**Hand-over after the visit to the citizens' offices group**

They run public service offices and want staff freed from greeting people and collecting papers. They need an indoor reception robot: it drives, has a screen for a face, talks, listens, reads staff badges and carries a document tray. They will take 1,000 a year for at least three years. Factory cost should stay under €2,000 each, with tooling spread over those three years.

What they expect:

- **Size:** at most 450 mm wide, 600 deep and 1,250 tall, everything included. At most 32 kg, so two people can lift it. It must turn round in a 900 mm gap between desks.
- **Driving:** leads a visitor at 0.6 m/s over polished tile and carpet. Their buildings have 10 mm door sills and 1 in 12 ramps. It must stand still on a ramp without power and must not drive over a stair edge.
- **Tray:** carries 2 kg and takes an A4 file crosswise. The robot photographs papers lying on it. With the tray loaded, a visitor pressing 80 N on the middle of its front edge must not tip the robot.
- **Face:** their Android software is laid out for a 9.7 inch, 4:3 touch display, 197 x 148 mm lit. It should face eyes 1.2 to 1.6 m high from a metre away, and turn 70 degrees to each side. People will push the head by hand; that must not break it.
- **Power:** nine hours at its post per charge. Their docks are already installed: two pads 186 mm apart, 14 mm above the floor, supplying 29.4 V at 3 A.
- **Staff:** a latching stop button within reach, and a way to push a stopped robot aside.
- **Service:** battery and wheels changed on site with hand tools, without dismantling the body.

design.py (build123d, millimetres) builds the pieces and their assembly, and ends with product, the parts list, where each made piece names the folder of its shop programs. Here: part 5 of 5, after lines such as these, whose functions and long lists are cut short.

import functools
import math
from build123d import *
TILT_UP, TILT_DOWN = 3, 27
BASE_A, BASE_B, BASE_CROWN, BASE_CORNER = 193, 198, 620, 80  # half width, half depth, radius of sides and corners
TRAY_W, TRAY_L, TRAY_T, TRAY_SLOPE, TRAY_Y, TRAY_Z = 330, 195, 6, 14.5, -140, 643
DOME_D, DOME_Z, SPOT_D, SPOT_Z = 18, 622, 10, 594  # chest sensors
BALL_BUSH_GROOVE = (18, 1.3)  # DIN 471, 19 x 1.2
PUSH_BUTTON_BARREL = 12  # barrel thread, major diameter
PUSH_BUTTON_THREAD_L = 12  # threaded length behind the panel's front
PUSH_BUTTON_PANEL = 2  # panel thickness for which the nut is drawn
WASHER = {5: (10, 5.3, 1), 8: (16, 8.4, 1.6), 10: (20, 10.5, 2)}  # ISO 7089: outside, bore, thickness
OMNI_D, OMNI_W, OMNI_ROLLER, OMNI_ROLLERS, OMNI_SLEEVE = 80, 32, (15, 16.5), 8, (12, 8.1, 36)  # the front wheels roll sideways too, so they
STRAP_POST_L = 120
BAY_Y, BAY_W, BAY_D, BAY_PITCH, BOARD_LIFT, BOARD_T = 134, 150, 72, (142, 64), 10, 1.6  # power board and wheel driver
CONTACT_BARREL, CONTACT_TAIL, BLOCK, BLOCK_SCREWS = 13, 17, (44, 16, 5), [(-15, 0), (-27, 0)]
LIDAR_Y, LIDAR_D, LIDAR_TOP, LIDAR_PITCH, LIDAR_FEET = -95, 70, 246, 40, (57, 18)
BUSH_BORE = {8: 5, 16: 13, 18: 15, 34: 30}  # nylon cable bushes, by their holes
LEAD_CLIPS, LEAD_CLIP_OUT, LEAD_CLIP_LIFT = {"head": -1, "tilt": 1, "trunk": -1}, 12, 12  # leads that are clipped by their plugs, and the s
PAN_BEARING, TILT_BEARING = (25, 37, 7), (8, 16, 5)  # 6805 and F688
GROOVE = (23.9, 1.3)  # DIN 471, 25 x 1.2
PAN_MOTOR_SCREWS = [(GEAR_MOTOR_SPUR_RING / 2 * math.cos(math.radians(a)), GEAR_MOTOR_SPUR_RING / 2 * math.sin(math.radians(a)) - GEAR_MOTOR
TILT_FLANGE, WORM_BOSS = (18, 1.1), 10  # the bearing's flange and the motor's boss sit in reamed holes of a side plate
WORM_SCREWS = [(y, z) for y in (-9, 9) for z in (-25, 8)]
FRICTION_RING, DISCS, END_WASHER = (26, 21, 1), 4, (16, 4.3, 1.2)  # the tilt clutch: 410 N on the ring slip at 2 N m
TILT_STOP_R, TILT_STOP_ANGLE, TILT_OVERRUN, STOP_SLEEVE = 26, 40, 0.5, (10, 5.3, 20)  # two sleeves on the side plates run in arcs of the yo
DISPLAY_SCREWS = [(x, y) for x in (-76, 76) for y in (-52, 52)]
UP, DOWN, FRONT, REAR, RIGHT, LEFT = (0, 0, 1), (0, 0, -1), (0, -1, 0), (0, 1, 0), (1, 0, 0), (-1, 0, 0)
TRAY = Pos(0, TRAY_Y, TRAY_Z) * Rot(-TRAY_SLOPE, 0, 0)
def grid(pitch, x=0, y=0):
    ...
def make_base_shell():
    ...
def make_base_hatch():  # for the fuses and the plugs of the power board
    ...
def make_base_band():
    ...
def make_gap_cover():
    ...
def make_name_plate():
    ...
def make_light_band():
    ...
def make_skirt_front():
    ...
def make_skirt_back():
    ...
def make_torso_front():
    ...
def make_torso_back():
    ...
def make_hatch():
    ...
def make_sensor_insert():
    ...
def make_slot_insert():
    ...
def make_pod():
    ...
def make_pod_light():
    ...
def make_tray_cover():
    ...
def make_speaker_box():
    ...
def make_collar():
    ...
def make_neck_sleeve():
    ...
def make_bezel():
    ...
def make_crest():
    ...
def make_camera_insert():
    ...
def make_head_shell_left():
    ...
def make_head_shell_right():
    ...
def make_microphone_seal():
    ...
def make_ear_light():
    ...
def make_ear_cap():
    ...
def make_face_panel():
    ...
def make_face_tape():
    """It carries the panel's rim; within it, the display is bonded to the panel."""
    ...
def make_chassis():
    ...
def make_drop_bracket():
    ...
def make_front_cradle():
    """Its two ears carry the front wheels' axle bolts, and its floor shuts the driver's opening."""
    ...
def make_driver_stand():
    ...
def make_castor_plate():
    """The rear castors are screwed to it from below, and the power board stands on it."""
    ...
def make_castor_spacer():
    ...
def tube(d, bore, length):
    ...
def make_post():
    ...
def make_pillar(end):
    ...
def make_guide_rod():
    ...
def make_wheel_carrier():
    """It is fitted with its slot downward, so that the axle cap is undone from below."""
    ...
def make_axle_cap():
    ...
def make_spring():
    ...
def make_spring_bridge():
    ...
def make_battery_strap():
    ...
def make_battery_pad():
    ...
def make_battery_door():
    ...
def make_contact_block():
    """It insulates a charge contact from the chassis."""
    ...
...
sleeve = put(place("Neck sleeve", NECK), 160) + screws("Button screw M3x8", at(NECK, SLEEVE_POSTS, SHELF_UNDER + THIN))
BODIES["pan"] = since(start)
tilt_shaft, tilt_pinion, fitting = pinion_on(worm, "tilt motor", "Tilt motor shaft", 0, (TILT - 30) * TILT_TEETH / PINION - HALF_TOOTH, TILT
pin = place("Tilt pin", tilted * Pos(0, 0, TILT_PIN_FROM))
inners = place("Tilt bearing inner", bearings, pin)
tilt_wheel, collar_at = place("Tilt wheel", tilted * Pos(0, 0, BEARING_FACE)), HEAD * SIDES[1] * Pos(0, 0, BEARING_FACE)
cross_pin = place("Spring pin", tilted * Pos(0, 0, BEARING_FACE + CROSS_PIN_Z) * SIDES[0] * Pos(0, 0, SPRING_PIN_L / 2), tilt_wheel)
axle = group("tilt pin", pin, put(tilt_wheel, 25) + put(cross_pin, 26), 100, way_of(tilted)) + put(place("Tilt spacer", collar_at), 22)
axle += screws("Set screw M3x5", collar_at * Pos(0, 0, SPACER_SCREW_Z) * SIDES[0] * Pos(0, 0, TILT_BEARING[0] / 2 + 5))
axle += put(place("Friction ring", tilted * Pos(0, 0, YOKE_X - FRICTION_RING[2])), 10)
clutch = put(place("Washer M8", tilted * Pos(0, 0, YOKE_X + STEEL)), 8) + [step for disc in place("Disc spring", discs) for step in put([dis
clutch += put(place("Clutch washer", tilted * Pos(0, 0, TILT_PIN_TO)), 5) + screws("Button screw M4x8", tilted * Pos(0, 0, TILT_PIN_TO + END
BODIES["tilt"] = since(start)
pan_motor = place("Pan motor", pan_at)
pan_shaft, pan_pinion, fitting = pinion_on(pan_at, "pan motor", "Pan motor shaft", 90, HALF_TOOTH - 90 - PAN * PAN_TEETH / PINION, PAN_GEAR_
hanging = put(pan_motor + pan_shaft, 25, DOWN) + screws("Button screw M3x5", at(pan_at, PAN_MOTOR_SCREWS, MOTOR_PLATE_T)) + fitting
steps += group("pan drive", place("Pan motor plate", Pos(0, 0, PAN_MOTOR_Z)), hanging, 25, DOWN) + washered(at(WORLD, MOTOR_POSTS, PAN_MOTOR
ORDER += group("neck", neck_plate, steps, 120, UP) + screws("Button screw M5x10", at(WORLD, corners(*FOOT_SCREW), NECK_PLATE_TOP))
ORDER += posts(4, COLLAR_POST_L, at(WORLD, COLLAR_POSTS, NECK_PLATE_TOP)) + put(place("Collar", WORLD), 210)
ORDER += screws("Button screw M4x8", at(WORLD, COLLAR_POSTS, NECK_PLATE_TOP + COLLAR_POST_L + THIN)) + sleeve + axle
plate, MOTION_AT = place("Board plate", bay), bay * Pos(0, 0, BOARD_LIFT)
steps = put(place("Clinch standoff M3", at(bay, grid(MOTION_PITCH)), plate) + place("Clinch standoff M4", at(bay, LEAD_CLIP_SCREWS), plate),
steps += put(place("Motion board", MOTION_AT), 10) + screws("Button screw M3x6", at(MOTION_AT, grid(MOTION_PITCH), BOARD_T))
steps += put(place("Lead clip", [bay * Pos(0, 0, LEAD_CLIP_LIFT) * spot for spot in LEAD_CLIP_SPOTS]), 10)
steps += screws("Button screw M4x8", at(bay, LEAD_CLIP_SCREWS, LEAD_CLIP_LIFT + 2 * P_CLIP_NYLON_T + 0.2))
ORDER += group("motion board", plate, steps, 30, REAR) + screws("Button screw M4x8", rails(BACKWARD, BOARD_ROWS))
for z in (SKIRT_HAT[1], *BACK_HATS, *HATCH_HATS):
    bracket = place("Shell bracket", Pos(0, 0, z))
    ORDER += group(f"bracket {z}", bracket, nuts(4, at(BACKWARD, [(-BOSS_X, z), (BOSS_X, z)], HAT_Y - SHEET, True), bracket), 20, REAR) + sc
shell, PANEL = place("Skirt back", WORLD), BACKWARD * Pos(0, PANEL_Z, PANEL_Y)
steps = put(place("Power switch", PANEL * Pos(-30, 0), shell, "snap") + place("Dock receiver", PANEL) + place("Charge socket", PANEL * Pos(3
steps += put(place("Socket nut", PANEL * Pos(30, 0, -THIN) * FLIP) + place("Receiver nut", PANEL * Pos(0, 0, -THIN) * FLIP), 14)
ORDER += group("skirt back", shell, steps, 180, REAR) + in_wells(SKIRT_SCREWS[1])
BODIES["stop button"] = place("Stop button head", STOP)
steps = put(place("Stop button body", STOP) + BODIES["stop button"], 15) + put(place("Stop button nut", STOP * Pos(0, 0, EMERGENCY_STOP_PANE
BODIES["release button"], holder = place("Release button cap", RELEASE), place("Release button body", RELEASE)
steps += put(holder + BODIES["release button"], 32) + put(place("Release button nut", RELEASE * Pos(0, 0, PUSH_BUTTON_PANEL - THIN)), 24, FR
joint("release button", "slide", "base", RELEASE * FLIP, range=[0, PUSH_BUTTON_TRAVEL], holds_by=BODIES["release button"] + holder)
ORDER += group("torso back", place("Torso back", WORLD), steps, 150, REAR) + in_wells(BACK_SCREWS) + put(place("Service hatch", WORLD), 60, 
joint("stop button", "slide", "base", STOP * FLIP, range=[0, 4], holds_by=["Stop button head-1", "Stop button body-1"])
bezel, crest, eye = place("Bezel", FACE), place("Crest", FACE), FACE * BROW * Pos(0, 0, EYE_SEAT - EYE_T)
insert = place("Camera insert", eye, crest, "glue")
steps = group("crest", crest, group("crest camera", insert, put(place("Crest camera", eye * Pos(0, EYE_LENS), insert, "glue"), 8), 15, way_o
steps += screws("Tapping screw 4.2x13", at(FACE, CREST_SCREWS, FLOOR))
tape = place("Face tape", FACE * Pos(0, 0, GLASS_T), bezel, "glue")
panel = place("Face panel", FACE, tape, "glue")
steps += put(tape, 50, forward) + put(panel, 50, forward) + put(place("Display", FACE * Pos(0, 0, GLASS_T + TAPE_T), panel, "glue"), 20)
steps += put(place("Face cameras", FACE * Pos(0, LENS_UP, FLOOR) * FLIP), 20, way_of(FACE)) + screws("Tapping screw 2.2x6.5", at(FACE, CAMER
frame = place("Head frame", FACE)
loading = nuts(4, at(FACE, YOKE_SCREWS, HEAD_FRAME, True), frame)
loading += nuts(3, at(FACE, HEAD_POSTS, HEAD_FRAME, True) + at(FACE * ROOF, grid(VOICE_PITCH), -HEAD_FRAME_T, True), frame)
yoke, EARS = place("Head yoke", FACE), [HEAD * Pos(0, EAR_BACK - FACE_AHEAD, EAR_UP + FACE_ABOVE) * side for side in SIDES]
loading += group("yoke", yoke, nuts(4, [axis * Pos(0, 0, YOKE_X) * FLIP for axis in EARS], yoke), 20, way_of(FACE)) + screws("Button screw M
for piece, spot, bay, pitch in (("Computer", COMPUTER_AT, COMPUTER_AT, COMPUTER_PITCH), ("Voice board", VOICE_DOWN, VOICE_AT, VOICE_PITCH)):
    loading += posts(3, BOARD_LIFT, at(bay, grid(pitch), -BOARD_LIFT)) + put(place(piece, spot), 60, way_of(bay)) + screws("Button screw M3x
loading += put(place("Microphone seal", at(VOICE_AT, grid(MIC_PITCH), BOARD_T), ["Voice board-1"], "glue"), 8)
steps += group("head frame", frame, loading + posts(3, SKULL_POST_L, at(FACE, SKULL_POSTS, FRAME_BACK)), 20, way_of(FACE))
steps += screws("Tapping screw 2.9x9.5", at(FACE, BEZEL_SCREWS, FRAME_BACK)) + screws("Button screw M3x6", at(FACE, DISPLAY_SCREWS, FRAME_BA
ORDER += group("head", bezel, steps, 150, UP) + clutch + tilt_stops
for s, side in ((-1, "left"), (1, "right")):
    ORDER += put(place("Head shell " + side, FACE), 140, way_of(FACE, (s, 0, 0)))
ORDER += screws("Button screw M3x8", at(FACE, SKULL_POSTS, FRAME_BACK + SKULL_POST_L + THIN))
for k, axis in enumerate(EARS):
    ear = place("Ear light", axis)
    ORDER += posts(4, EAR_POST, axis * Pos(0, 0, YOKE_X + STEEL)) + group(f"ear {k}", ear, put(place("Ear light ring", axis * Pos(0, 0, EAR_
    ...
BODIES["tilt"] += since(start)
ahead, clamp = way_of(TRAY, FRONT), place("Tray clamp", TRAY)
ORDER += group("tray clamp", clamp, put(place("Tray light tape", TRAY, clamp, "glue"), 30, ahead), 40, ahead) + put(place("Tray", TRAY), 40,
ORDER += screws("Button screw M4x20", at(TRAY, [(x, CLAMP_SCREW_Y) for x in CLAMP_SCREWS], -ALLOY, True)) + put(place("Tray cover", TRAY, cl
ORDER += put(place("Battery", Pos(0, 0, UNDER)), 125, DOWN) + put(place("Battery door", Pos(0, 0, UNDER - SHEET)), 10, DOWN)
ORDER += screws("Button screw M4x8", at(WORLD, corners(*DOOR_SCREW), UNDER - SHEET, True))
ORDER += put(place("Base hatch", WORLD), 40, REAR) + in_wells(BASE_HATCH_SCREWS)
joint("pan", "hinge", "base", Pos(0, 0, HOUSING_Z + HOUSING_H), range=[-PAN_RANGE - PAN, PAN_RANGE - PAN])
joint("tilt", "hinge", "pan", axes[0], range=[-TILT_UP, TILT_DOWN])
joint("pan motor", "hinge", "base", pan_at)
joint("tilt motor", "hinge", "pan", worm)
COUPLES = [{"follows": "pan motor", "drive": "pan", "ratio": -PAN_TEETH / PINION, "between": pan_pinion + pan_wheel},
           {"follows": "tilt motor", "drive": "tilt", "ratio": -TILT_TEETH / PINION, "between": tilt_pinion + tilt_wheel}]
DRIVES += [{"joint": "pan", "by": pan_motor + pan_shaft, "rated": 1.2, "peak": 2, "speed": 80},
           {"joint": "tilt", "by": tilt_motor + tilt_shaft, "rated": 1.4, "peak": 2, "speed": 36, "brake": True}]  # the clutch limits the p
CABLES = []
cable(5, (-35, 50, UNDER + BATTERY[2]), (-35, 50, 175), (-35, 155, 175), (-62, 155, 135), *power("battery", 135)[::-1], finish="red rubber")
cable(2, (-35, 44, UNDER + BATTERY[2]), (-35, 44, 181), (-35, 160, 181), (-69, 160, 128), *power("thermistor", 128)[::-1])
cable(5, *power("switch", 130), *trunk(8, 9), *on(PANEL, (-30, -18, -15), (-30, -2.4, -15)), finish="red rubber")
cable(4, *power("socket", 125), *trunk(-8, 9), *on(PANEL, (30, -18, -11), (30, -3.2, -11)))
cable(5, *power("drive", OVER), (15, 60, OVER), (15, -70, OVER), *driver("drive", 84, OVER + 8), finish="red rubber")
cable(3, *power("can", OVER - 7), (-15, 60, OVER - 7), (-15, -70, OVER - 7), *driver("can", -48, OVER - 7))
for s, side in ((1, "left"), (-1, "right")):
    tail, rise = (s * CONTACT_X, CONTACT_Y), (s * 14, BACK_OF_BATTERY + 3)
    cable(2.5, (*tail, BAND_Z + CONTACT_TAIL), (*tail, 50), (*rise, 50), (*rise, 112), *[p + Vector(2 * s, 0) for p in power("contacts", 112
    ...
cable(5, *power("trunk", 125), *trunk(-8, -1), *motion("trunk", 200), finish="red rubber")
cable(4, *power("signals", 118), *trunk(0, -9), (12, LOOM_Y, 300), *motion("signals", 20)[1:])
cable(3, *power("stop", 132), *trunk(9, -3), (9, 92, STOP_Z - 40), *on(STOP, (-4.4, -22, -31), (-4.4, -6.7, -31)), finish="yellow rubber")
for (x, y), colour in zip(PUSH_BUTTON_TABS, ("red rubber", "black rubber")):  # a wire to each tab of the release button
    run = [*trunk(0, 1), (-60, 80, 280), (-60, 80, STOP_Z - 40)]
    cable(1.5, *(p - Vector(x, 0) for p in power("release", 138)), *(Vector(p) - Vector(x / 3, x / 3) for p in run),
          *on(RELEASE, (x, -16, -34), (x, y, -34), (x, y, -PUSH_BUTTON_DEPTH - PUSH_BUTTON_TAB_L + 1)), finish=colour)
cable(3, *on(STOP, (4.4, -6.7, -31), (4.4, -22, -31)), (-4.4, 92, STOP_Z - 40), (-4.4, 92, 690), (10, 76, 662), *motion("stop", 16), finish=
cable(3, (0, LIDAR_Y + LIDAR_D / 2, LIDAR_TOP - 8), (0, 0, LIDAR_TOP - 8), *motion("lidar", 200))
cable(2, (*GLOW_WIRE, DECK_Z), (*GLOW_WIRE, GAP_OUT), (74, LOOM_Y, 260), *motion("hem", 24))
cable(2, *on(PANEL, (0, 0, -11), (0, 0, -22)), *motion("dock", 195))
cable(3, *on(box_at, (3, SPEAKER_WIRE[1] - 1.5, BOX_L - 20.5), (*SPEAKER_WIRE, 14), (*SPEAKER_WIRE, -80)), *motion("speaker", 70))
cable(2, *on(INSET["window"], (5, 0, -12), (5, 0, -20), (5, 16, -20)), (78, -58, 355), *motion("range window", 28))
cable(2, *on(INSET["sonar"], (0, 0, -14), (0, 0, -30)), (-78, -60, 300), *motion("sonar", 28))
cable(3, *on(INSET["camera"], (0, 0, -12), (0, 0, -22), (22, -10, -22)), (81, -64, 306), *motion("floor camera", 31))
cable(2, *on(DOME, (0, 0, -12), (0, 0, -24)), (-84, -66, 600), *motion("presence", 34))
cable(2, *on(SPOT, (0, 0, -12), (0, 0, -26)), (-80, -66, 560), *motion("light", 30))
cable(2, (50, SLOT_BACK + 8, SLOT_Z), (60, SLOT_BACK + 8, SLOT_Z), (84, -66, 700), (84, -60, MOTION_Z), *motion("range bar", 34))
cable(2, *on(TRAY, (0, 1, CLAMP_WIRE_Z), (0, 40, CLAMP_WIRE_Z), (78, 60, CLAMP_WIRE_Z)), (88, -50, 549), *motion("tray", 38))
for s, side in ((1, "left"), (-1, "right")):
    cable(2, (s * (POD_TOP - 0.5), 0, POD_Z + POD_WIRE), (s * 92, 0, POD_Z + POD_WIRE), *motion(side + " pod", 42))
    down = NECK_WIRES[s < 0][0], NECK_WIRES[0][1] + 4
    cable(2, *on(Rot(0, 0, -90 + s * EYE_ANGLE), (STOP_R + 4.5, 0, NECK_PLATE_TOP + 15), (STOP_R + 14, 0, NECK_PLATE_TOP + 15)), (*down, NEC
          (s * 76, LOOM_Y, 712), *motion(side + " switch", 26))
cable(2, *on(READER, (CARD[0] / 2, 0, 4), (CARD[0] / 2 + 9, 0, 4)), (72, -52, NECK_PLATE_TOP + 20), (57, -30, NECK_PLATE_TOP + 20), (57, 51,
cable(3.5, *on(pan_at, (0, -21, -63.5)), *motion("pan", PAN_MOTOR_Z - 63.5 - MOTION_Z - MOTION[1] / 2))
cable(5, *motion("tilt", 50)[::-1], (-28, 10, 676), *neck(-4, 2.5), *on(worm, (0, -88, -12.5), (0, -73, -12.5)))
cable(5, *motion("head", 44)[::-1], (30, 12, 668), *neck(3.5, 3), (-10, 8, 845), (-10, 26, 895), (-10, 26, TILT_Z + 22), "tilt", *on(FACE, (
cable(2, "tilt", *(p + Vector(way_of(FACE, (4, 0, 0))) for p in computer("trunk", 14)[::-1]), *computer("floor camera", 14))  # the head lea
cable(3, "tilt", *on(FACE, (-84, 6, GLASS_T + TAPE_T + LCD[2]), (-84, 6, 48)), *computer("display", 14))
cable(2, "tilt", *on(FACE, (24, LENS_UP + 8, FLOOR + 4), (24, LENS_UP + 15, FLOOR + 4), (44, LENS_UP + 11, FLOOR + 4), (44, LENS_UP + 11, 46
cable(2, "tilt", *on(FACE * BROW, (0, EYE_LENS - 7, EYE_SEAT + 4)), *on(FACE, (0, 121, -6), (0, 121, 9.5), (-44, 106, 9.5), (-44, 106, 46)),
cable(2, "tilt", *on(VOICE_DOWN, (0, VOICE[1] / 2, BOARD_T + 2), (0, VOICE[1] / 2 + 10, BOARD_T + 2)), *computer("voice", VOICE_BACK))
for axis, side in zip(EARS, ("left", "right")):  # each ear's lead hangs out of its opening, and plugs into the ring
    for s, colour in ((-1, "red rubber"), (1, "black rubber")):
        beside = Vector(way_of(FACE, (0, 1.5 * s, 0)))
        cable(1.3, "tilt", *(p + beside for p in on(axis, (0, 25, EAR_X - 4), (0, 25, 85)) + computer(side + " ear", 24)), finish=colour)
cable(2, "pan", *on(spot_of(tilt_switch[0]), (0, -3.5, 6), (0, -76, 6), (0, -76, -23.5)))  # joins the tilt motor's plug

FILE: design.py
# ------------------------------------------------------------------------------------------------ parts list
CASTOR = "swivel castor, top plate 60 x 60, 50 x 20 rubber, 40 kg"
OMNI = "double-row omni wheel 80 x 32, rubber rollers, two ball bearings on a sleeve for M8, 30 kg"
HUB_MOTOR = "hub servo motor 5.5 inch, 24 V 100 W, 2 N m (5 peak), Hall sensors and 1024-line encoder, power-off brake 1.5 N m 24 V 4 W, with tyre"
SPEAKER = "full-range loudspeaker 66 x 66 x 33, 4 ohm, 5 W"
PAN_MOTOR = "gear motor 37 mm, 12 V, 35 rpm, 0.7 N m, encoder"
TILT_MOTOR = "worm gear motor 12 V 10 rpm, 1 N m, 46 x 32, shaft 6 mm, encoder"
CHARGE_PIN = "spring-loaded charging contact, M8 x 1, stroke 6, 4 N, 30 V 5 A, gold plated"
STOP_BUTTON = "emergency stop button 16 mm, 30 mm head, twist release, 2 NC"
PUSH_BUTTON = "panel push button 12 mm, momentary, flush, 2 A"


def copies(piece, shape):
    return [spot * shape for spot in PLACES[piece]]


def made(folder, material, finish, **more):
    return {"folder": folder, "material": material, "finish": finish, **more}


def bought(name, finish, grams, threads=None, **more):
    return {"bought": name, "finish": finish, "grams": grams, **({"threads": threads} if threads else {}), **more}


def thread(d, start, end, male=False, pitch=0):
    return {"male": male, "d": d, "pitch": pitch or {3: 0.5, 4: 0.7, 8: 1.25, 16: 1}[d], "from": list(start), "to": list(end)}


def tapped(d, spots, depth, z=0):
    return [thread(d, (x, y, z), (x, y, z + depth)) for x, y in spots]


def standoff(d, length):
    threads = [thread(d, (0, 0, 0), (0, 0, -STUD[d]), True), thread(d, (0, 0, length), (0, 0, length - min(STUD[d], length - 1)))]
    return bought(f"male-female hexagon standoff M{d} x {length} + {STUD[d]}, brass", "brass", round({3: 0.21, 4: 0.35}[d] * length, 1), threads, material="brass")


def cable_bush(hole):
    return bought(f"nylon cable bush, hole {hole}, bore {BUSH_BORE[hole]}", "black plastic", round(0.04 * hole, 1), material="PA6")


if __name__ == "__main__":
    assembly = Compound(children=[
        *copies("Chassis", make_chassis()),  # Chassis
        *copies("Clinch nut M4", make_clinch_nut(4)),  # Clinch nut M4
        *copies("Clinch nut M5", make_clinch_nut(5)),  # Clinch nut M5
        *copies("Charge contact", make_charge_contact()),  # Charge contact
        *copies("Contact barrel", make_contact_barrel()),  # Contact barrel
        *copies("Contact nut", make_nut(8, 13, 4)),  # Contact nut
        *copies("Button screw M3x10", make_button_screw(3, 10)),  # Button screw M3x10
        *copies("Contact block", make_contact_block()),  # Contact block
        *copies("Button screw M4x10", make_button_screw(4, 10)),  # Button screw M4x10
        *copies("Button screw M3x5", make_button_screw(3, 5)),  # Button screw M3x5
        *copies("Drop sensor", make_drop_sensor()),  # Drop sensor
        *copies("Drop bracket", make_drop_bracket()),  # Drop bracket
        *copies("Button screw M3x6", make_button_screw(3, 6)),  # Button screw M3x6
        *copies("Base band", make_base_band()),  # Base band
        *copies("Tapping screw 4.2x13", make_tapping_screw(4.2, 13)),  # Tapping screw 4.2x13
        *copies("Castor plate", make_castor_plate()),  # Castor plate
        *copies("Castor head", make_castor_head()),  # Castor head
        *copies("Castor fork", make_castor_fork()),  # Castor fork
        *copies("Castor wheel", make_castor_wheel()),  # Castor wheel
        *copies("Button screw M6x8", make_button_screw(6, 8)),  # Button screw M6x8
        *copies("Front cradle", make_front_cradle()),  # Front cradle
        *copies("Driver stand", make_driver_stand()),  # Driver stand
        *copies("Omni wheel", make_omni_wheel()),  # Omni wheel
        *copies("Omni wheel sleeve", tube(*OMNI_SLEEVE)),  # Omni wheel sleeve
        *copies("Button screw M8x50", make_button_screw(8, 50)),  # Button screw M8x50
        *copies("Lock nut M8", make_nut(8, 13, 6.8, 2.4)),  # Lock nut M8
        *copies("Castor spacer", make_castor_spacer()),  # Castor spacer
        *copies("Cap screw M5x65", make_cap_screw(5, 65)),  # Cap screw M5x65
        *copies("Front pillar", make_pillar("Front")),  # Front pillar
        *copies("Rear pillar", make_pillar("Rear")),  # Rear pillar
        *copies("Button screw M4x16", make_button_screw(4, 16)),  # Button screw M4x16
        *copies("Guide rod", make_guide_rod()),  # Guide rod
        *copies("Washer M5", tube(*WASHER[5])),  # Washer M5
        *copies("Button screw M5x12", make_button_screw(5, 12)),  # Button screw M5x12
        *copies("Droop stop", make_droop_stop()),  # Droop stop
        *copies("Wheel carrier", make_wheel_carrier()),  # Wheel carrier
        *copies("Guide bush", make_ball_bush()),  # Guide bush
        *copies("Bush circlip", make_circlip(BALL_BUSH_GROOVE[0])),  # Bush circlip
        *copies("Washer M10", tube(*WASHER[10])),  # Washer M10
        *copies("Hub motor stator", make_hub_stator()),  # Hub motor stator
        *copies("Axle cap", make_axle_cap()),  # Axle cap
        *copies("Cap screw M5x20", make_cap_screw(5, 20)),  # Cap screw M5x20
        *copies("Suspension spring", make_spring()),  # Suspension spring
        *copies("Hub motor rotor", make_hub_rotor()),  # Hub motor rotor
        *copies("Hub motor tyre", make_tyre()),  # Hub motor tyre
        *copies("Spring bridge", make_spring_bridge()),  # Spring bridge
        *copies("Bump stop", make_bump_stop()),  # Bump stop
        *copies("Lock nut M4", make_nut(4, 7, 3.2, 1.8)),  # Lock nut M4
        *copies("Pillar", make_strap_post()),  # Pillar
        *copies("Button screw M4x8", make_button_screw(4, 8)),  # Button screw M4x8
        *copies("Battery strap", make_battery_strap()),  # Battery strap
        *copies("Battery pad", make_battery_pad()),  # Battery pad
        *copies("Standoff M3x10", make_standoff(3, 10)),  # Standoff M3x10

        *copies("Power board", make_power_board()),  # Power board
        *copies("Wheel driver", make_wheel_driver()),  # Wheel driver
        *copies("Post", make_post()),  # Post
        *copies("Button screw M6x16", make_button_screw(6, 16)),  # Button screw M6x16
        *copies("Base shell", make_base_shell()),  # Base shell
        *copies("Base hatch", make_base_hatch()),  # Base hatch
        *copies("Gap cover", make_gap_cover()),  # Gap cover
        *copies("Button screw M4x12", make_button_screw(4, 12)),  # Button screw M4x12
        *copies("Name plate", make_name_plate()),  # Name plate
        *copies("Deck", make_deck()),  # Deck
        *copies("Hem light tape", make_hem_tape()),  # Hem light tape
        *copies("Cable bush 34", make_cable_bush(34)),  # Cable bush 34
        *copies("Cable bush 8", make_cable_bush(8)),  # Cable bush 8
        *copies("Light band", make_light_band()),  # Light band
        *copies("Cap screw M6x16", make_cap_screw(6, 16)),  # Cap screw M6x16
        *copies("Lidar", make_lidar()),  # Lidar
        *copies("Lidar bracket", make_lidar_bracket()),  # Lidar bracket
        *copies("Skirt bracket", make_skirt_bracket()),  # Skirt bracket
        *copies("Upright", make_upright()),  # Upright
        *copies("Side pod", make_pod()),  # Side pod
        *copies("Standoff M4x60", make_standoff(4, 60)),  # Standoff M4x60
        *copies("Pod light tape", make_pod_tape()),  # Pod light tape
        *copies("Pod light", make_pod_light()),  # Pod light
        *copies("Button screw M5x8", make_button_screw(5, 8)),  # Button screw M5x8
        *copies("Shell bracket", make_shell_bracket()),  # Shell bracket
        *copies("Speaker plate", make_speaker_plate()),  # Speaker plate
        *copies("Speaker box", make_speaker_box()),  # Speaker box
        *copies("Speaker frame", make_speaker_frame_frame()),  # Speaker frame
        *copies("Speaker magnet", make_speaker_frame_magnet()),  # Speaker magnet
        *copies("Speaker cone", make_speaker_frame_cone()),  # Speaker cone
        *copies("Speaker terminals", make_speaker_frame_terminals()),  # Speaker terminals
        *copies("Tapping screw 2.9x9.5", make_tapping_screw(2.9, 9.5)),  # Tapping screw 2.9x9.5
        *copies("Tray arm", make_tray_arm()),  # Tray arm
        *copies("Skirt front", make_skirt_front()),  # Skirt front
        *copies("Sensor insert", make_sensor_insert()),  # Sensor insert
        *copies("Range window", make_range_window()),  # Range window
        *copies("Tapping screw 2.2x6.5", make_tapping_screw(2.2, 6.5)),  # Tapping screw 2.2x6.5
        *copies("Floor camera", make_round_sensor(15, 14)),  # Floor camera
        *copies("Sonar", make_round_sensor(16, 14)),  # Sonar
        *copies("Torso front", make_torso_front()),  # Torso front
        *copies("Insert M4", make_insert()),  # Insert M4
        *copies("Slot insert", make_slot_insert()),  # Slot insert
        *copies("Presence sensor", make_dome_sensor()),  # Presence sensor
        *copies("Light sensor", make_round_sensor(SPOT_D, 12)),  # Light sensor
        *copies("Range bar", make_range_bar()),  # Range bar
        *copies("Neck plate", make_neck_plate()),  # Neck plate
        *copies("Pan housing", make_pan_housing()),  # Pan housing
        *copies("Pan bearing outer", make_bearing_outer(PAN_BEARING)),  # Pan bearing outer
        *copies("Standoff M4x30", make_standoff(4, 30)),  # Standoff M4x30
        *copies("Pan switch", make_pan_switch()),  # Pan switch
        *copies("Card reader", make_card_reader()),  # Card reader
        *copies("Card bracket", make_card_bracket()),  # Card bracket
        *copies("Cable bush 16", make_cable_bush(16)),  # Cable bush 16
        *copies("Pan shaft", make_pan_shaft()),  # Pan shaft
        *copies("Pan bearing inner", make_bearing_inner(PAN_BEARING)),  # Pan bearing inner
        *copies("Pan wheel", make_pan_wheel()),  # Pan wheel
        *copies("Circlip", make_circlip(GROOVE[0])),  # Circlip
        *copies("Set screw M4x6", make_set_screw(4, 6)),  # Set screw M4x6
        *copies("Cable bush 18", make_cable_bush(18)),  # Cable bush 18
        *copies("Neck adapter", make_neck_adapter()),  # Neck adapter
        *copies("Standoff M4x20", make_standoff(4, 20)),  # Standoff M4x20
        *copies("Side plate", make_side_plate()),  # Side plate
        *copies("Tilt block", make_tilt_block()),  # Tilt block
        *copies("Tilt bearing outer", make_bearing_outer(TILT_BEARING, TILT_FLANGE)),  # Tilt bearing outer
        *copies("Tilt motor", make_tilt_motor()),  # Tilt motor
        *copies("Tilt switch", make_tilt_switch()),  # Tilt switch
        *copies("Gear guard", make_gear_guard()),  # Gear guard
        *copies("Stop sleeve", tube(*STOP_SLEEVE)),  # Stop sleeve
        *copies("Cap screw M5x25", make_cap_screw(5, 25)),  # Cap screw M5x25
        *copies("Neck sleeve", make_neck_sleeve()),  # Neck sleeve
        *copies("Button screw M3x8", make_button_screw(3, 8)),  # Button screw M3x8
        *copies("Tilt motor shaft", make_tilt_motor_shaft()),  # Tilt motor shaft
        *copies("Pinion", make_pinion()),  # Pinion
        *copies("Set screw M3x5", make_set_screw(3, 5)),  # Set screw M3x5
        *copies("Tilt pin", make_tilt_pin()),  # Tilt pin
        *copies("Tilt bearing inner", make_bearing_inner(TILT_BEARING)),  # Tilt bearing inner
        *copies("Tilt wheel", make_tilt_wheel()),  # Tilt wheel
        *copies("Tilt spacer", make_tilt_spacer()),  # Tilt spacer
        *copies("Spring pin", make_spring_pin()),  # Spring pin
        *copies("Friction ring", tube(*FRICTION_RING)),  # Friction ring
        *copies("Washer M8", tube(*WASHER[8])),  # Washer M8
        *copies("Disc spring", make_disc_spring()),  # Disc spring
        *copies("Clutch washer", tube(*END_WASHER)),  # Clutch washer
        *copies("Pan motor", make_gear_motor_spur_motor()),  # Pan motor
        *copies("Pan motor shaft", make_gear_motor_spur_shaft()),  # Pan motor shaft
        *copies("Motor post", make_motor_post()),  # Motor post
        *copies("Pan motor plate", make_pan_motor_plate()),  # Pan motor plate
        *copies("Button screw M5x10", make_button_screw(5, 10)),  # Button screw M5x10
        *copies("Standoff M4x50", make_standoff(4, 50)),  # Standoff M4x50
        *copies("Collar", make_collar()),  # Collar
        *copies("Board plate", make_board_plate()),  # Board plate
        *copies("Clinch standoff M3", make_clinch_standoff(3, BOARD_LIFT)),  # Clinch standoff M3
        *copies("Clinch standoff M4", make_clinch_standoff(4, LEAD_CLIP_LIFT)),  # Clinch standoff M4
        *copies("Motion board", make_motion_board()),  # Motion board
        *copies("Lead clip", make_p_clip_nylon_band()),  # Lead clip
        *copies("Skirt back", make_skirt_back()),  # Skirt back
        *copies("Power switch", make_power_switch()),  # Power switch
        *copies("Dock receiver", make_dock_receiver()),  # Dock receiver
        *copies("Receiver nut", make_nut(12, 18, 6)),  # Receiver nut
        *copies("Charge socket", make_charge_socket()),  # Charge socket
        *copies("Socket nut", make_nut(8, 13, 4)),  # Socket nut
        *copies("Stop button head", make_emergency_stop_head()),  # Stop button head
        *copies("Stop button body", make_emergency_stop_body()),  # Stop button body
        *copies("Stop button nut", make_emergency_stop_nut()),  # Stop button nut
        *copies("Stop button contacts", make_emergency_stop_contacts()),  # Stop button contacts
        *copies("Release button body", make_push_button_body()),  # Release button body
        *copies("Release button cap", make_push_button_button()),  # Release button cap
        *copies("Release button nut", make_push_button_nut()),  # Release button nut
        *copies("Torso back", make_torso_back()),  # Torso back
        *copies("Service hatch", make_hatch()),  # Service hatch
        *copies("Bezel", make_bezel()),  # Bezel
        *copies("Crest", make_crest()),  # Crest
        *copies("Camera insert", make_camera_insert()),  # Camera insert
        *copies("Crest camera", make_crest_camera()),  # Crest camera
        *copies("Face tape", make_face_tape()),  # Face tape
        *copies("Face panel", make_face_panel()),  # Face panel
        *copies("Display", make_display()),  # Display
        *copies("Face cameras", make_face_cameras()),  # Face cameras
        *copies("Head frame", make_head_frame()),  # Head frame
        *copies("Clinch nut M3", make_clinch_nut(3)),  # Clinch nut M3
        *copies("Head yoke", make_head_yoke()),  # Head yoke
        *copies("Computer", make_computer()),  # Computer
        *copies("Voice board", make_voice_board()),  # Voice board
        *copies("Standoff M3x30", make_standoff(3, 30)),  # Standoff M3x30
        *copies("Head shell left", make_head_shell_left()),  # Head shell left
        *copies("Head shell right", make_head_shell_right()),  # Head shell right
        *copies("Microphone seal", make_microphone_seal()),  # Microphone seal
        *copies("Ear light", make_ear_light()),  # Ear light
        *copies("Standoff M4x80", make_standoff(4, 80)),  # Standoff M4x80
        *copies("Ear light ring", tube(56, 44, 2)),  # Ear light ring
        *copies("Ear cap", make_ear_cap()),  # Ear cap
        *copies("Ear magnet", make_magnet()),  # Ear magnet
        *copies("Tray clamp", make_tray_clamp()),  # Tray clamp
        *copies("Tray light tape", make_tray_tape()),  # Tray light tape
        *copies("Tray", make_tray()),  # Tray
        *copies("Button screw M4x20", make_button_screw(4, 20)),  # Button screw M4x20
        *copies("Tray cover", make_tray_cover()),  # Tray cover
        *copies("Battery", make_battery()),  # Battery
        *copies("Battery door", make_battery_door()),  # Battery door
    ])

    product = {
        "name": "Reception robot with screen face",
        "yearly": 1000,
        "pieces": {
            "Chassis": made("chassis", "mild steel S235", "black paint"),
            "Clinch nut M4": {"bought": "CLINCH M4"},
            "Clinch nut M5": {"bought": "CLINCH M5"},
            "Charge contact": bought(CHARGE_PIN, "brass", 5, material="brass"),
            "Contact barrel": bought(CHARGE_PIN, "brass", 5, [thread(8, (0, 0, 0), (0, 0, CONTACT_BARREL), True, 1)], material="brass"),
            "Contact nut": {"bought": "ISO4035 M8x1"},
            "Button screw M3x10": {"bought": "ISO7380 M3x10"},
            "Contact block": made("contact_block", "acetal (POM)", "black plastic"),
            "Button screw M4x10": {"bought": "ISO7380 M4x10"},
            "Button screw M3x5": {"bought": "ISO7380 M3x5"},
            "Drop sensor": bought("infrared drop sensor module 5 V 20 mA", "black plastic", 4),
            "Drop bracket": made("drop_bracket", "steel DC01", "zinc steel"),
            "Button screw M3x6": {"bought": "ISO7380 M3x6"},
            "Base band": made("base_band", "PC-ABS", "white plastic"),
            "Tapping screw 4.2x13": {"bought": "TAPPING 4.2x13"},
            "Castor plate": made("castor_plate", "mild steel S235", "black paint"),
            "Castor head": bought(CASTOR, "zinc steel", 86),
            "Castor fork": bought(CASTOR, "zinc steel", 93),
            "Castor wheel": bought(CASTOR, "grey rubber", 33),
            "Button screw M6x8": {"bought": "ISO7380 M6x8"},
            "Front cradle": made("front_cradle", "mild steel S235", "black paint"),
            "Driver stand": made("driver_stand", "aluminium 5052-H32", "aluminium"),
            "Omni wheel": bought(OMNI, "black rubber", 170),
            "Omni wheel sleeve": bought(OMNI, "steel", 17),
            "Button screw M8x50": {"bought": "ISO7380 M8x50"},
            "Lock nut M8": {"bought": "ISO7040 M8"},
            "Castor spacer": made("castor_spacer", "aluminium 6063-T6", "aluminium"),
            "Cap screw M5x65": {"bought": "ISO4762 M5x65"},
            "Front pillar": made("front_pillar", "aluminium 6061-T6", "aluminium"),
            "Rear pillar": made("rear_pillar", "aluminium 6061-T6", "aluminium"),
            "Button screw M4x16": {"bought": "ISO7380 M4x16"},
            "Guide rod": made("guide_rod", "hardened shaft steel", "ground steel"),
            "Washer M5": {"bought": "ISO7089 M5"},
            "Button screw M5x12": {"bought": "ISO7380 M5x12"},
            "Droop stop": bought("rubber buffer ring 20 x 9.5 x 25", "black rubber", 7.5, material="rubber"),
            "Wheel carrier": made("wheel_carrier", "aluminium 6061-T6", "aluminium"),
            "Guide bush": bought("linear ball bush 10 x 19 x 55, long, 588 N", "ground steel", 62, material="bearing steel"),
            "Bush circlip": bought("shaft circlip DIN 471 19 x 1.2, groove 18 x 1.3", "blackened steel", 1.2, material="spring steel", flexible=True),
            "Washer M10": {"bought": "ISO7089 M10"},
            "Hub motor stator": bought(HUB_MOTOR, "steel", 1500),
            "Axle cap": made("axle_cap", "mild steel S235", "zinc steel"),
            "Cap screw M5x20": {"bought": "ISO4762 M5x20"},
            "Suspension spring": made("spring", "spring steel", "zinc steel"),
            "Hub motor rotor": bought(HUB_MOTOR, "aluminium", 1000),
            "Hub motor tyre": bought(HUB_MOTOR, "black rubber", 280, material="rubber"),
            "Spring bridge": made("spring_bridge", "mild steel S235", "zinc steel"),
            "Bump stop": bought("rubber buffer 15 x 30, stud M4 x 10", "black rubber", 9, [thread(4, (0, 0, 0), (0, 0, -10), True)], material="rubber"),
            "Lock nut M4": {"bought": "ISO10511 M4"},
            "Pillar": bought("hexagon standoff M4 x 120, female-female, 7 across flats, brass", "brass", 41, [thread(4, (0, 0, z), (0, 0, z + STRAP_POST_THREAD)) for z in (0, STRAP_POST_L - STRAP_POST_THREAD)], material="brass"),
            "Button screw M4x8": {"bought": "ISO7380 M4x8"},
            "Battery strap": made("battery_strap", "steel DC01", "zinc steel"),
            "Battery pad": made("battery_pad", "foam", "black foam"),
            "Standoff M3x10": standoff(3, 10),
            "Power board": made("power_board", "FR4", "green"),
            "Wheel driver": bought("two-channel hub motor servo driver 24 V, 2 x 15 A peak, CAN, with enable input, stop ramp and brake output", "black anodised aluminium", 380),
            "Post": made("post", "aluminium 6061-T6", "aluminium"),
            "Button screw M6x16": {"bought": "ISO7380 M6x16"},
            "Base shell": made("base_shell", "PC-ABS", "white plastic"),
            "Base hatch": made("base_hatch", "PC-ABS", "white plastic"),
            "Gap cover": made("gap_cover", "ABS", "#23263a plastic"),
            "Button screw M4x12": {"bought": "ISO7380 M4x12"},
            "Name plate": made("name_plate", "stainless steel 304", "stainless steel"),
            "Deck": made("deck", "aluminium 5052-H32", "black anodised aluminium"),
            "Hem light tape": bought("side-emitting LED tape 12 V 4 W, 5 wide", "white plastic", 18),
            "Cable bush 34": cable_bush(34),
            "Cable bush 8": cable_bush(8),
            "Light band": made("light_band", "PC", "#6468f0 plastic"),
            "Cap screw M6x16": {"bought": "ISO4762 M6x16"},
            "Lidar": bought("2D lidar 360 degrees, 12 m, 5 V 2 W", "black plastic", 170, tapped(3, grid((LIDAR_PITCH, LIDAR_PITCH)), -6)),
            "Lidar bracket": made("lidar_bracket", "aluminium 5052-H32", "aluminium"),
            "Skirt bracket": made("skirt_bracket", "steel DC01", "zinc steel"),
            "Upright": made("upright", "steel DC01", "zinc steel"),
            "Side pod": made("pod", "ABS", "white plastic"),
            "Insert M4": {"bought": "INSERT M4x6"},
            "Standoff M4x60": standoff(4, 60),
            "Pod light tape": bought("LED tape 12 V 1.5 W, 4 wide", "white plastic", 4),
            "Pod light": made("pod_light", "PC", "#8f8cf5 plastic"),
            "Button screw M5x8": {"bought": "ISO7380 M5x8"},
            "Shell bracket": made("shell_bracket", "steel DC01", "zinc steel"),
            "Speaker plate": made("speaker_plate", "steel DC01", "zinc steel"),
            "Speaker box": made("speaker_box", "ABS", "black plastic"),
            "Speaker frame": bought(SPEAKER, "zinc steel", 88),
            "Speaker magnet": bought(SPEAKER, "black ferrite", 47, material="hard ferrite"),
            "Speaker cone": bought(SPEAKER, "black paper", 2.2, material="paper", flexible=True),
            "Speaker terminals": bought(SPEAKER, "tin", 0.5),
            "Tapping screw 2.9x9.5": {"bought": "TAPPING 2.9x9.5"},
            "Tray arm": made("tray_arm", "aluminium 5052-H32", "aluminium"),
            "Skirt front": made("skirt_front", "ABS", "white plastic"),
            "Sensor insert": made("sensor_insert", "ABS", "white plastic"),
            "Range window": bought("multi-zone time-of-flight range sensor module, 60 degree field, 5 V 40 mA", "black plastic", 2),
            "Tapping screw 2.2x6.5": {"bought": "TAPPING 2.2x6.5"},
            "Floor camera": bought("wide-angle USB camera module 5 V 0.5 W, barrel 15", "black plastic", 6),
            "Sonar": bought("closed ultrasonic range sensor 40 kHz, 5 V 10 mA, 16 across", "light grey paint", 5),
            "Torso front": made("torso_front", "ABS", "white plastic"),
            "Slot insert": made("slot_insert", "PC", "#2a2a34 plastic"),
            "Presence sensor": bought("passive infrared sensor with dome lens, 5 V 1 mA", "#e4e2dc plastic", 3),
            "Light sensor": bought("ambient light sensor module 5 V 1 mA, 10 across", "dark grey plastic", 1),
            "Range bar": bought("time-of-flight range sensor bar 5 V 0.5 W", "black plastic", 18),
            "Neck plate": made("neck_plate", "aluminium 5052-H32", "aluminium"),
            "Pan housing": made("pan_housing", "aluminium 6061-T6", "aluminium"),
            "Pan bearing outer": {"bought": "BEARING 6805"},
            "Standoff M4x30": standoff(4, 30),
            "Pan switch": bought("reflective optical limit switch 5 V 20 mA", "black plastic", 3),
            "Card reader": bought("RFID card reader module with ferrite back, 5 V 0.5 W", "black plastic", 12, tapped(3, CARD_SCREWS, 6)),
            "Card bracket": made("card_bracket", "steel DC01", "zinc steel"),
            "Cable bush 16": cable_bush(16),
            "Pan shaft": made("pan_shaft", "aluminium 6061-T6", "aluminium"),
            "Pan bearing inner": {"bought": "BEARING 6805"},
            "Pan wheel": made("pan_wheel", "brass C360", "brass"),
            "Circlip": bought("shaft circlip DIN 471 25 x 1.2, groove 23.9 x 1.3", "blackened steel", 1.9, material="spring steel", flexible=True),
            "Set screw M4x6": {"bought": "ISO4026 M4x6"},
            "Cable bush 18": cable_bush(18),
            "Neck adapter": made("neck_adapter", "aluminium 5052-H32", "aluminium"),
            "Standoff M4x20": standoff(4, 20),
            "Side plate": made("side_plate", "mild steel S235", "zinc steel"),
            "Tilt block": made("tilt_block", "aluminium 6061-T6", "aluminium"),
            "Tilt bearing outer": bought("flanged ball bearing F688ZZ 8 x 16 x 5", "steel", 3),
            "Tilt motor": bought(TILT_MOTOR, "zinc alloy", 160, tapped(3, WORM_SCREWS, -5)),
            "Tilt switch": bought("reflective optical home switch 5 V 20 mA", "black plastic", 3, tapped(3, [(-9, 0), (9, 0)], 5)),
            "Gear guard": made("gear_guard", "steel DC01", "zinc steel"),
            "Stop sleeve": bought("aluminium round spacer M5 x 20, plain, outside 10", "aluminium", 3, material="aluminium"),
            "Cap screw M5x25": {"bought": "ISO4762 M5x25"},
            "Neck sleeve": made("neck_sleeve", "ABS", "#a9abb0 paint"),
            "Button screw M3x8": {"bought": "ISO7380 M3x8"},
            "Tilt motor shaft": bought(TILT_MOTOR, "steel", 8),
            "Pinion": made("pinion", "free-cutting steel 11SMnPb30", "blackened steel"),
            "Set screw M3x5": {"bought": "ISO4026 M3x5"},
            "Tilt pin": made("tilt_pin", "stainless steel 303", "stainless steel"),
            "Tilt bearing inner": bought("flanged ball bearing F688ZZ 8 x 16 x 5", "steel", 1.4),
            "Tilt wheel": made("tilt_wheel", "brass C360", "brass"),
            "Tilt spacer": made("tilt_spacer", "aluminium 6061-T6", "aluminium"),
            "Spring pin": bought("slotted spring pin ISO 8752 3 x 24, heavy duty, 6.32 kN", "blackened steel", 0.8, material="spring steel", flexible=True),
            "Friction ring": bought("vulcanised fibre friction washer 21 x 26 x 1", "#8a3b2a plastic", 0.2),
            "Washer M8": {"bought": "ISO7089 M8"},
            "Disc spring": bought("disc spring DIN 2093 B, 16 x 8.2 x 0.6, 410 N", "blackened steel", 0.7, material="spring steel 51CrV4", flexible=True),
            "Clutch washer": bought("large or penny washer M4, 16 x 1.2, zinc steel", "zinc steel", 1.8, material="mild steel"),
            "Pan motor": bought(PAN_MOTOR, "zinc steel", 175, tapped(3, PAN_MOTOR_SCREWS, -3)),
            "Pan motor shaft": bought(PAN_MOTOR, "steel", 7),
            "Motor post": made("motor_post", "aluminium 6061-T6", "aluminium"),
            "Pan motor plate": made("pan_motor_plate", "aluminium 5052-H32", "aluminium"),
            "Button screw M5x10": {"bought": "ISO7380 M5x10"},
            "Standoff M4x50": standoff(4, 50),
            "Collar": made("collar", "ABS", "#b9bdc2 paint"),
            "Board plate": made("board_plate", "steel DC01", "zinc steel"),
            "Clinch standoff M3": {"bought": "STANDOFF M3x10"},
            "Clinch standoff M4": {"bought": "STANDOFF M4x12"},
            "Motion board": made("motion_board", "FR4", "green"),
            "Lead clip": bought("nylon P-clip 5 mm, 10 wide, M4, black", "black plastic", 0.6, material="PA6", flexible=True),
            "Skirt back": made("skirt_back", "ABS", "white plastic"),
            "Power switch": bought("rocker switch 21 x 15, 24 V 6 A, snap-in", "black plastic", 5),
            "Dock receiver": bought("infrared dock beacon receiver 5 V 5 mA, M12 x 1", "black plastic", 2, [thread(12, (0, 0, 0), (0, 0, -11), True, 1)]),
            "Receiver nut": {"bought": "ISO4035 M12x1"},
            "Charge socket": {"bought": "JACK 5.5x2.1"},
            "Socket nut": {"bought": "ISO4035 M8x1"},
            "Stop button head": bought(STOP_BUTTON, "red plastic", 6),
            "Stop button body": bought(STOP_BUTTON, "black plastic", 5, [thread(16, (0, 0, -0.5), (0, 0, -9.5), True)]),
            "Stop button nut": bought(STOP_BUTTON, "grey plastic", 1.5, [thread(16, (0, 0, -5.9), (0, 0, -2))]),
            "Stop button contacts": bought(STOP_BUTTON, "grey plastic", 5),
            "Release button body": bought(PUSH_BUTTON, "stainless steel", 5, [thread(PUSH_BUTTON_BARREL, (0, 0, 0), (0, 0, -PUSH_BUTTON_THREAD_L), True, 0.75)]),
            "Release button cap": bought(PUSH_BUTTON, "stainless steel", 0.8),
            "Release button nut": bought(PUSH_BUTTON, "nickel", 1.1, [thread(PUSH_BUTTON_BARREL, (0, 0, -PUSH_BUTTON_PANEL), (0, 0, -PUSH_BUTTON_PANEL - 3), pitch=0.75)]),
            "Torso back": made("torso_back", "ABS", "white plastic"),
            "Service hatch": made("hatch", "ABS", "white plastic"),
            "Bezel": made("bezel", "ABS", "white plastic"),
            "Crest": made("crest", "ABS", "white plastic"),
            "Camera insert": made("camera_insert", "ABS", "white plastic"),
            "Crest camera": bought("USB camera module 8 MP, 5 V 1 W", "black plastic", 4),
            "Face tape": made("face_tape", "foam", "black foam"),
            "Face panel": made("face_panel", "acrylic", "clear"),
            "Display": bought("9.7 inch 4:3 LCD module with capacitive touch sensor and optical bonding film, for a cover to 2 mm, 12 V 4 W", "#8fb4d4 plastic", 290, tapped(3, DISPLAY_SCREWS, -6, DISPLAY_BACK)),
            "Face cameras": bought("binocular USB face camera module 2 MP, 5 V 1.5 W", "dark grey plastic", 14),
            "Head frame": made("head_frame", "aluminium 5052-H32", "aluminium"),
            "Clinch nut M3": {"bought": "CLINCH M3"},
            "Head yoke": made("head_yoke", "aluminium 5052-H32", "aluminium"),
            "Computer": bought("Android computer board, quad core 1.8 GHz, Wi-Fi, with heat sink, 12 V 8 W", "green", 140),
            "Voice board": made("voice_board", "FR4", "green"),
            "Microphone seal": made("microphone_seal", "foam", "black foam"),
            "Standoff M3x30": standoff(3, 30),
            "Head shell left": made("head_shell_left", "ABS", "white plastic"),
            "Head shell right": made("head_shell_right", "ABS", "white plastic"),
            "Ear light": made("ear_light", "PC", "#c9c4f7 plastic"),
            "Standoff M4x80": standoff(4, 80),
            "Ear light ring": bought("LED ring 12 V 0.5 W, 56 x 44", "white plastic", 4),
            "Ear cap": made("ear_cap", "ABS", "white plastic"),
            "Ear magnet": {"bought": "MAGNET 8x3"},
            "Tray clamp": made("tray_clamp", "aluminium 6063-T6", "aluminium"),
            "Tray light tape": bought("LED tape 12 V 1 W, 5 wide", "#35c8f0 plastic", 3),
            "Tray": made("tray", "acrylic", "clear"),
            "Button screw M4x20": {"bought": "ISO7380 M4x20"},
            "Tray cover": made("tray_cover", "ABS", "white plastic"),
            "Battery": bought("lithium-ion battery pack 24 V 12 Ah, with protection board and thermistor", "blue plastic", 2300),
            "Battery door": made("battery_door", "steel DC01", "black paint"),
        },
        "bodies": BODIES,

        "joins": JOINS,
        "joints": JOINTS,
        "stops": STOPS,
        "springs": SPRINGS,
        "couples": COUPLES,
        "drives": DRIVES,
        "rolls": {"along": list(FRONT), "wheels": WHEELS},
        "tools": [{"on": "Tray-1", "at": list((TRAY * Pos(0, -TRAY_L / 2, TRAY_T)).position), "payload_kg": 2}],
        "carries": [{"on": ["Tray-1"], "newtons": 20}],
        # Rails: 24 V from the battery through a 15 A fuse. From there 24 V 10 A for the wheels through the stop relay, and through a 5 A fuse and the power switch the power
        # board's converter, 12 V 5 A; 5 V 3 A and 3.3 V 0.3 A from the motion board's. Stop loop, lights, head, neck motors and 5 V sensors have a resettable fuse each.
        # Dock contacts and charge socket take a 29.4 V 3 A charger, which sets the current; they feed the battery through a diode each and a 5 A fuse. A converter on the power
        # board reads both, and the battery's voltage and thermistor, for the controller. A live plug in the socket takes the wheel driver's enable away.
        # Hub motors, 5 A each from the rail at their peak, with Hall sensors and encoders: wheel driver, by a lead through each axle. It takes the drive lead, and CAN and enable,
        # from the power board. It ramps at 1 m/s2 and a slope of 1 in 12 adds 0.8, under the 2.1 at which the rear castors would lift with a full tray; in reverse at 0.8, against 1.7.
        # Wheel brakes, 24 V 0.17 A each: a plug each on the power board, by a second lead through each axle. The driver's brake output lifts them, by the CAN lead, and so does
        # the release button on the back while it is held, by its own lead and resettable fuse. Unfed they hold 43 N, against 25 N on the slope.
        # Pan and tilt motors, 12 V, limited to 1.1 and 0.6 A, with their encoders: a bridge each on the motion board, by the pan lead and by the tilt lead through the pan shaft.
        # Stop button: one contact, by the long yellow lead, takes the driver's enable away, so that it brakes on its ramp, and lets the relay drop a second later; the other cuts
        # both bridges' supply by the short lead. The controller compares both contacts and reads the relay's output. The driver is charged through a resistor before the relay
        # closes. Without power the brakes hold the wheels, and the worm holds the head, which a hand can still lift through the clutch.
        # Drop sensors: power board, and on by the signal trunk. They guard turning and creeping, to 0.3 m/s; above that, forward only, the skirt's range sensor must see floor 0.6 m ahead.
        # Lidar, sonar, range sensors, floor camera, presence and light sensors, dock receiver, card reader, pan switches, speaker and the lights of hem, pods and tray:
        # a plug each on the motion board. The tilt switch shares the tilt lead.
        # Computer: 12 V, serial link, sound and the floor camera's USB by the head lead. Display, two cameras, voice board and ear lights: a plug each on the computer. There is no fan.
        "cables": CABLES,
        "order": ORDER,
        "show": [
            {"light": True, "seconds": 0.2},
            {"move": {"roll": 400, "tilt": 20}, "seconds": 1.3},
            {"move": {"pan": 45}, "seconds": 0.9},
            {"move": {"pan": -45}, "seconds": 1.8},
            {"move": {"pan": 0, "tilt": TILT_DOWN}, "seconds": 0.9},
            {"move": {"roll": 0, "tilt": 0}, "seconds": 1.4},
        ],
        "spec": {"grams": 25000, "size": [2 * BASE_A, None, 1115], "volts": 24, "watts": 28, "run_hours": 9},
    }
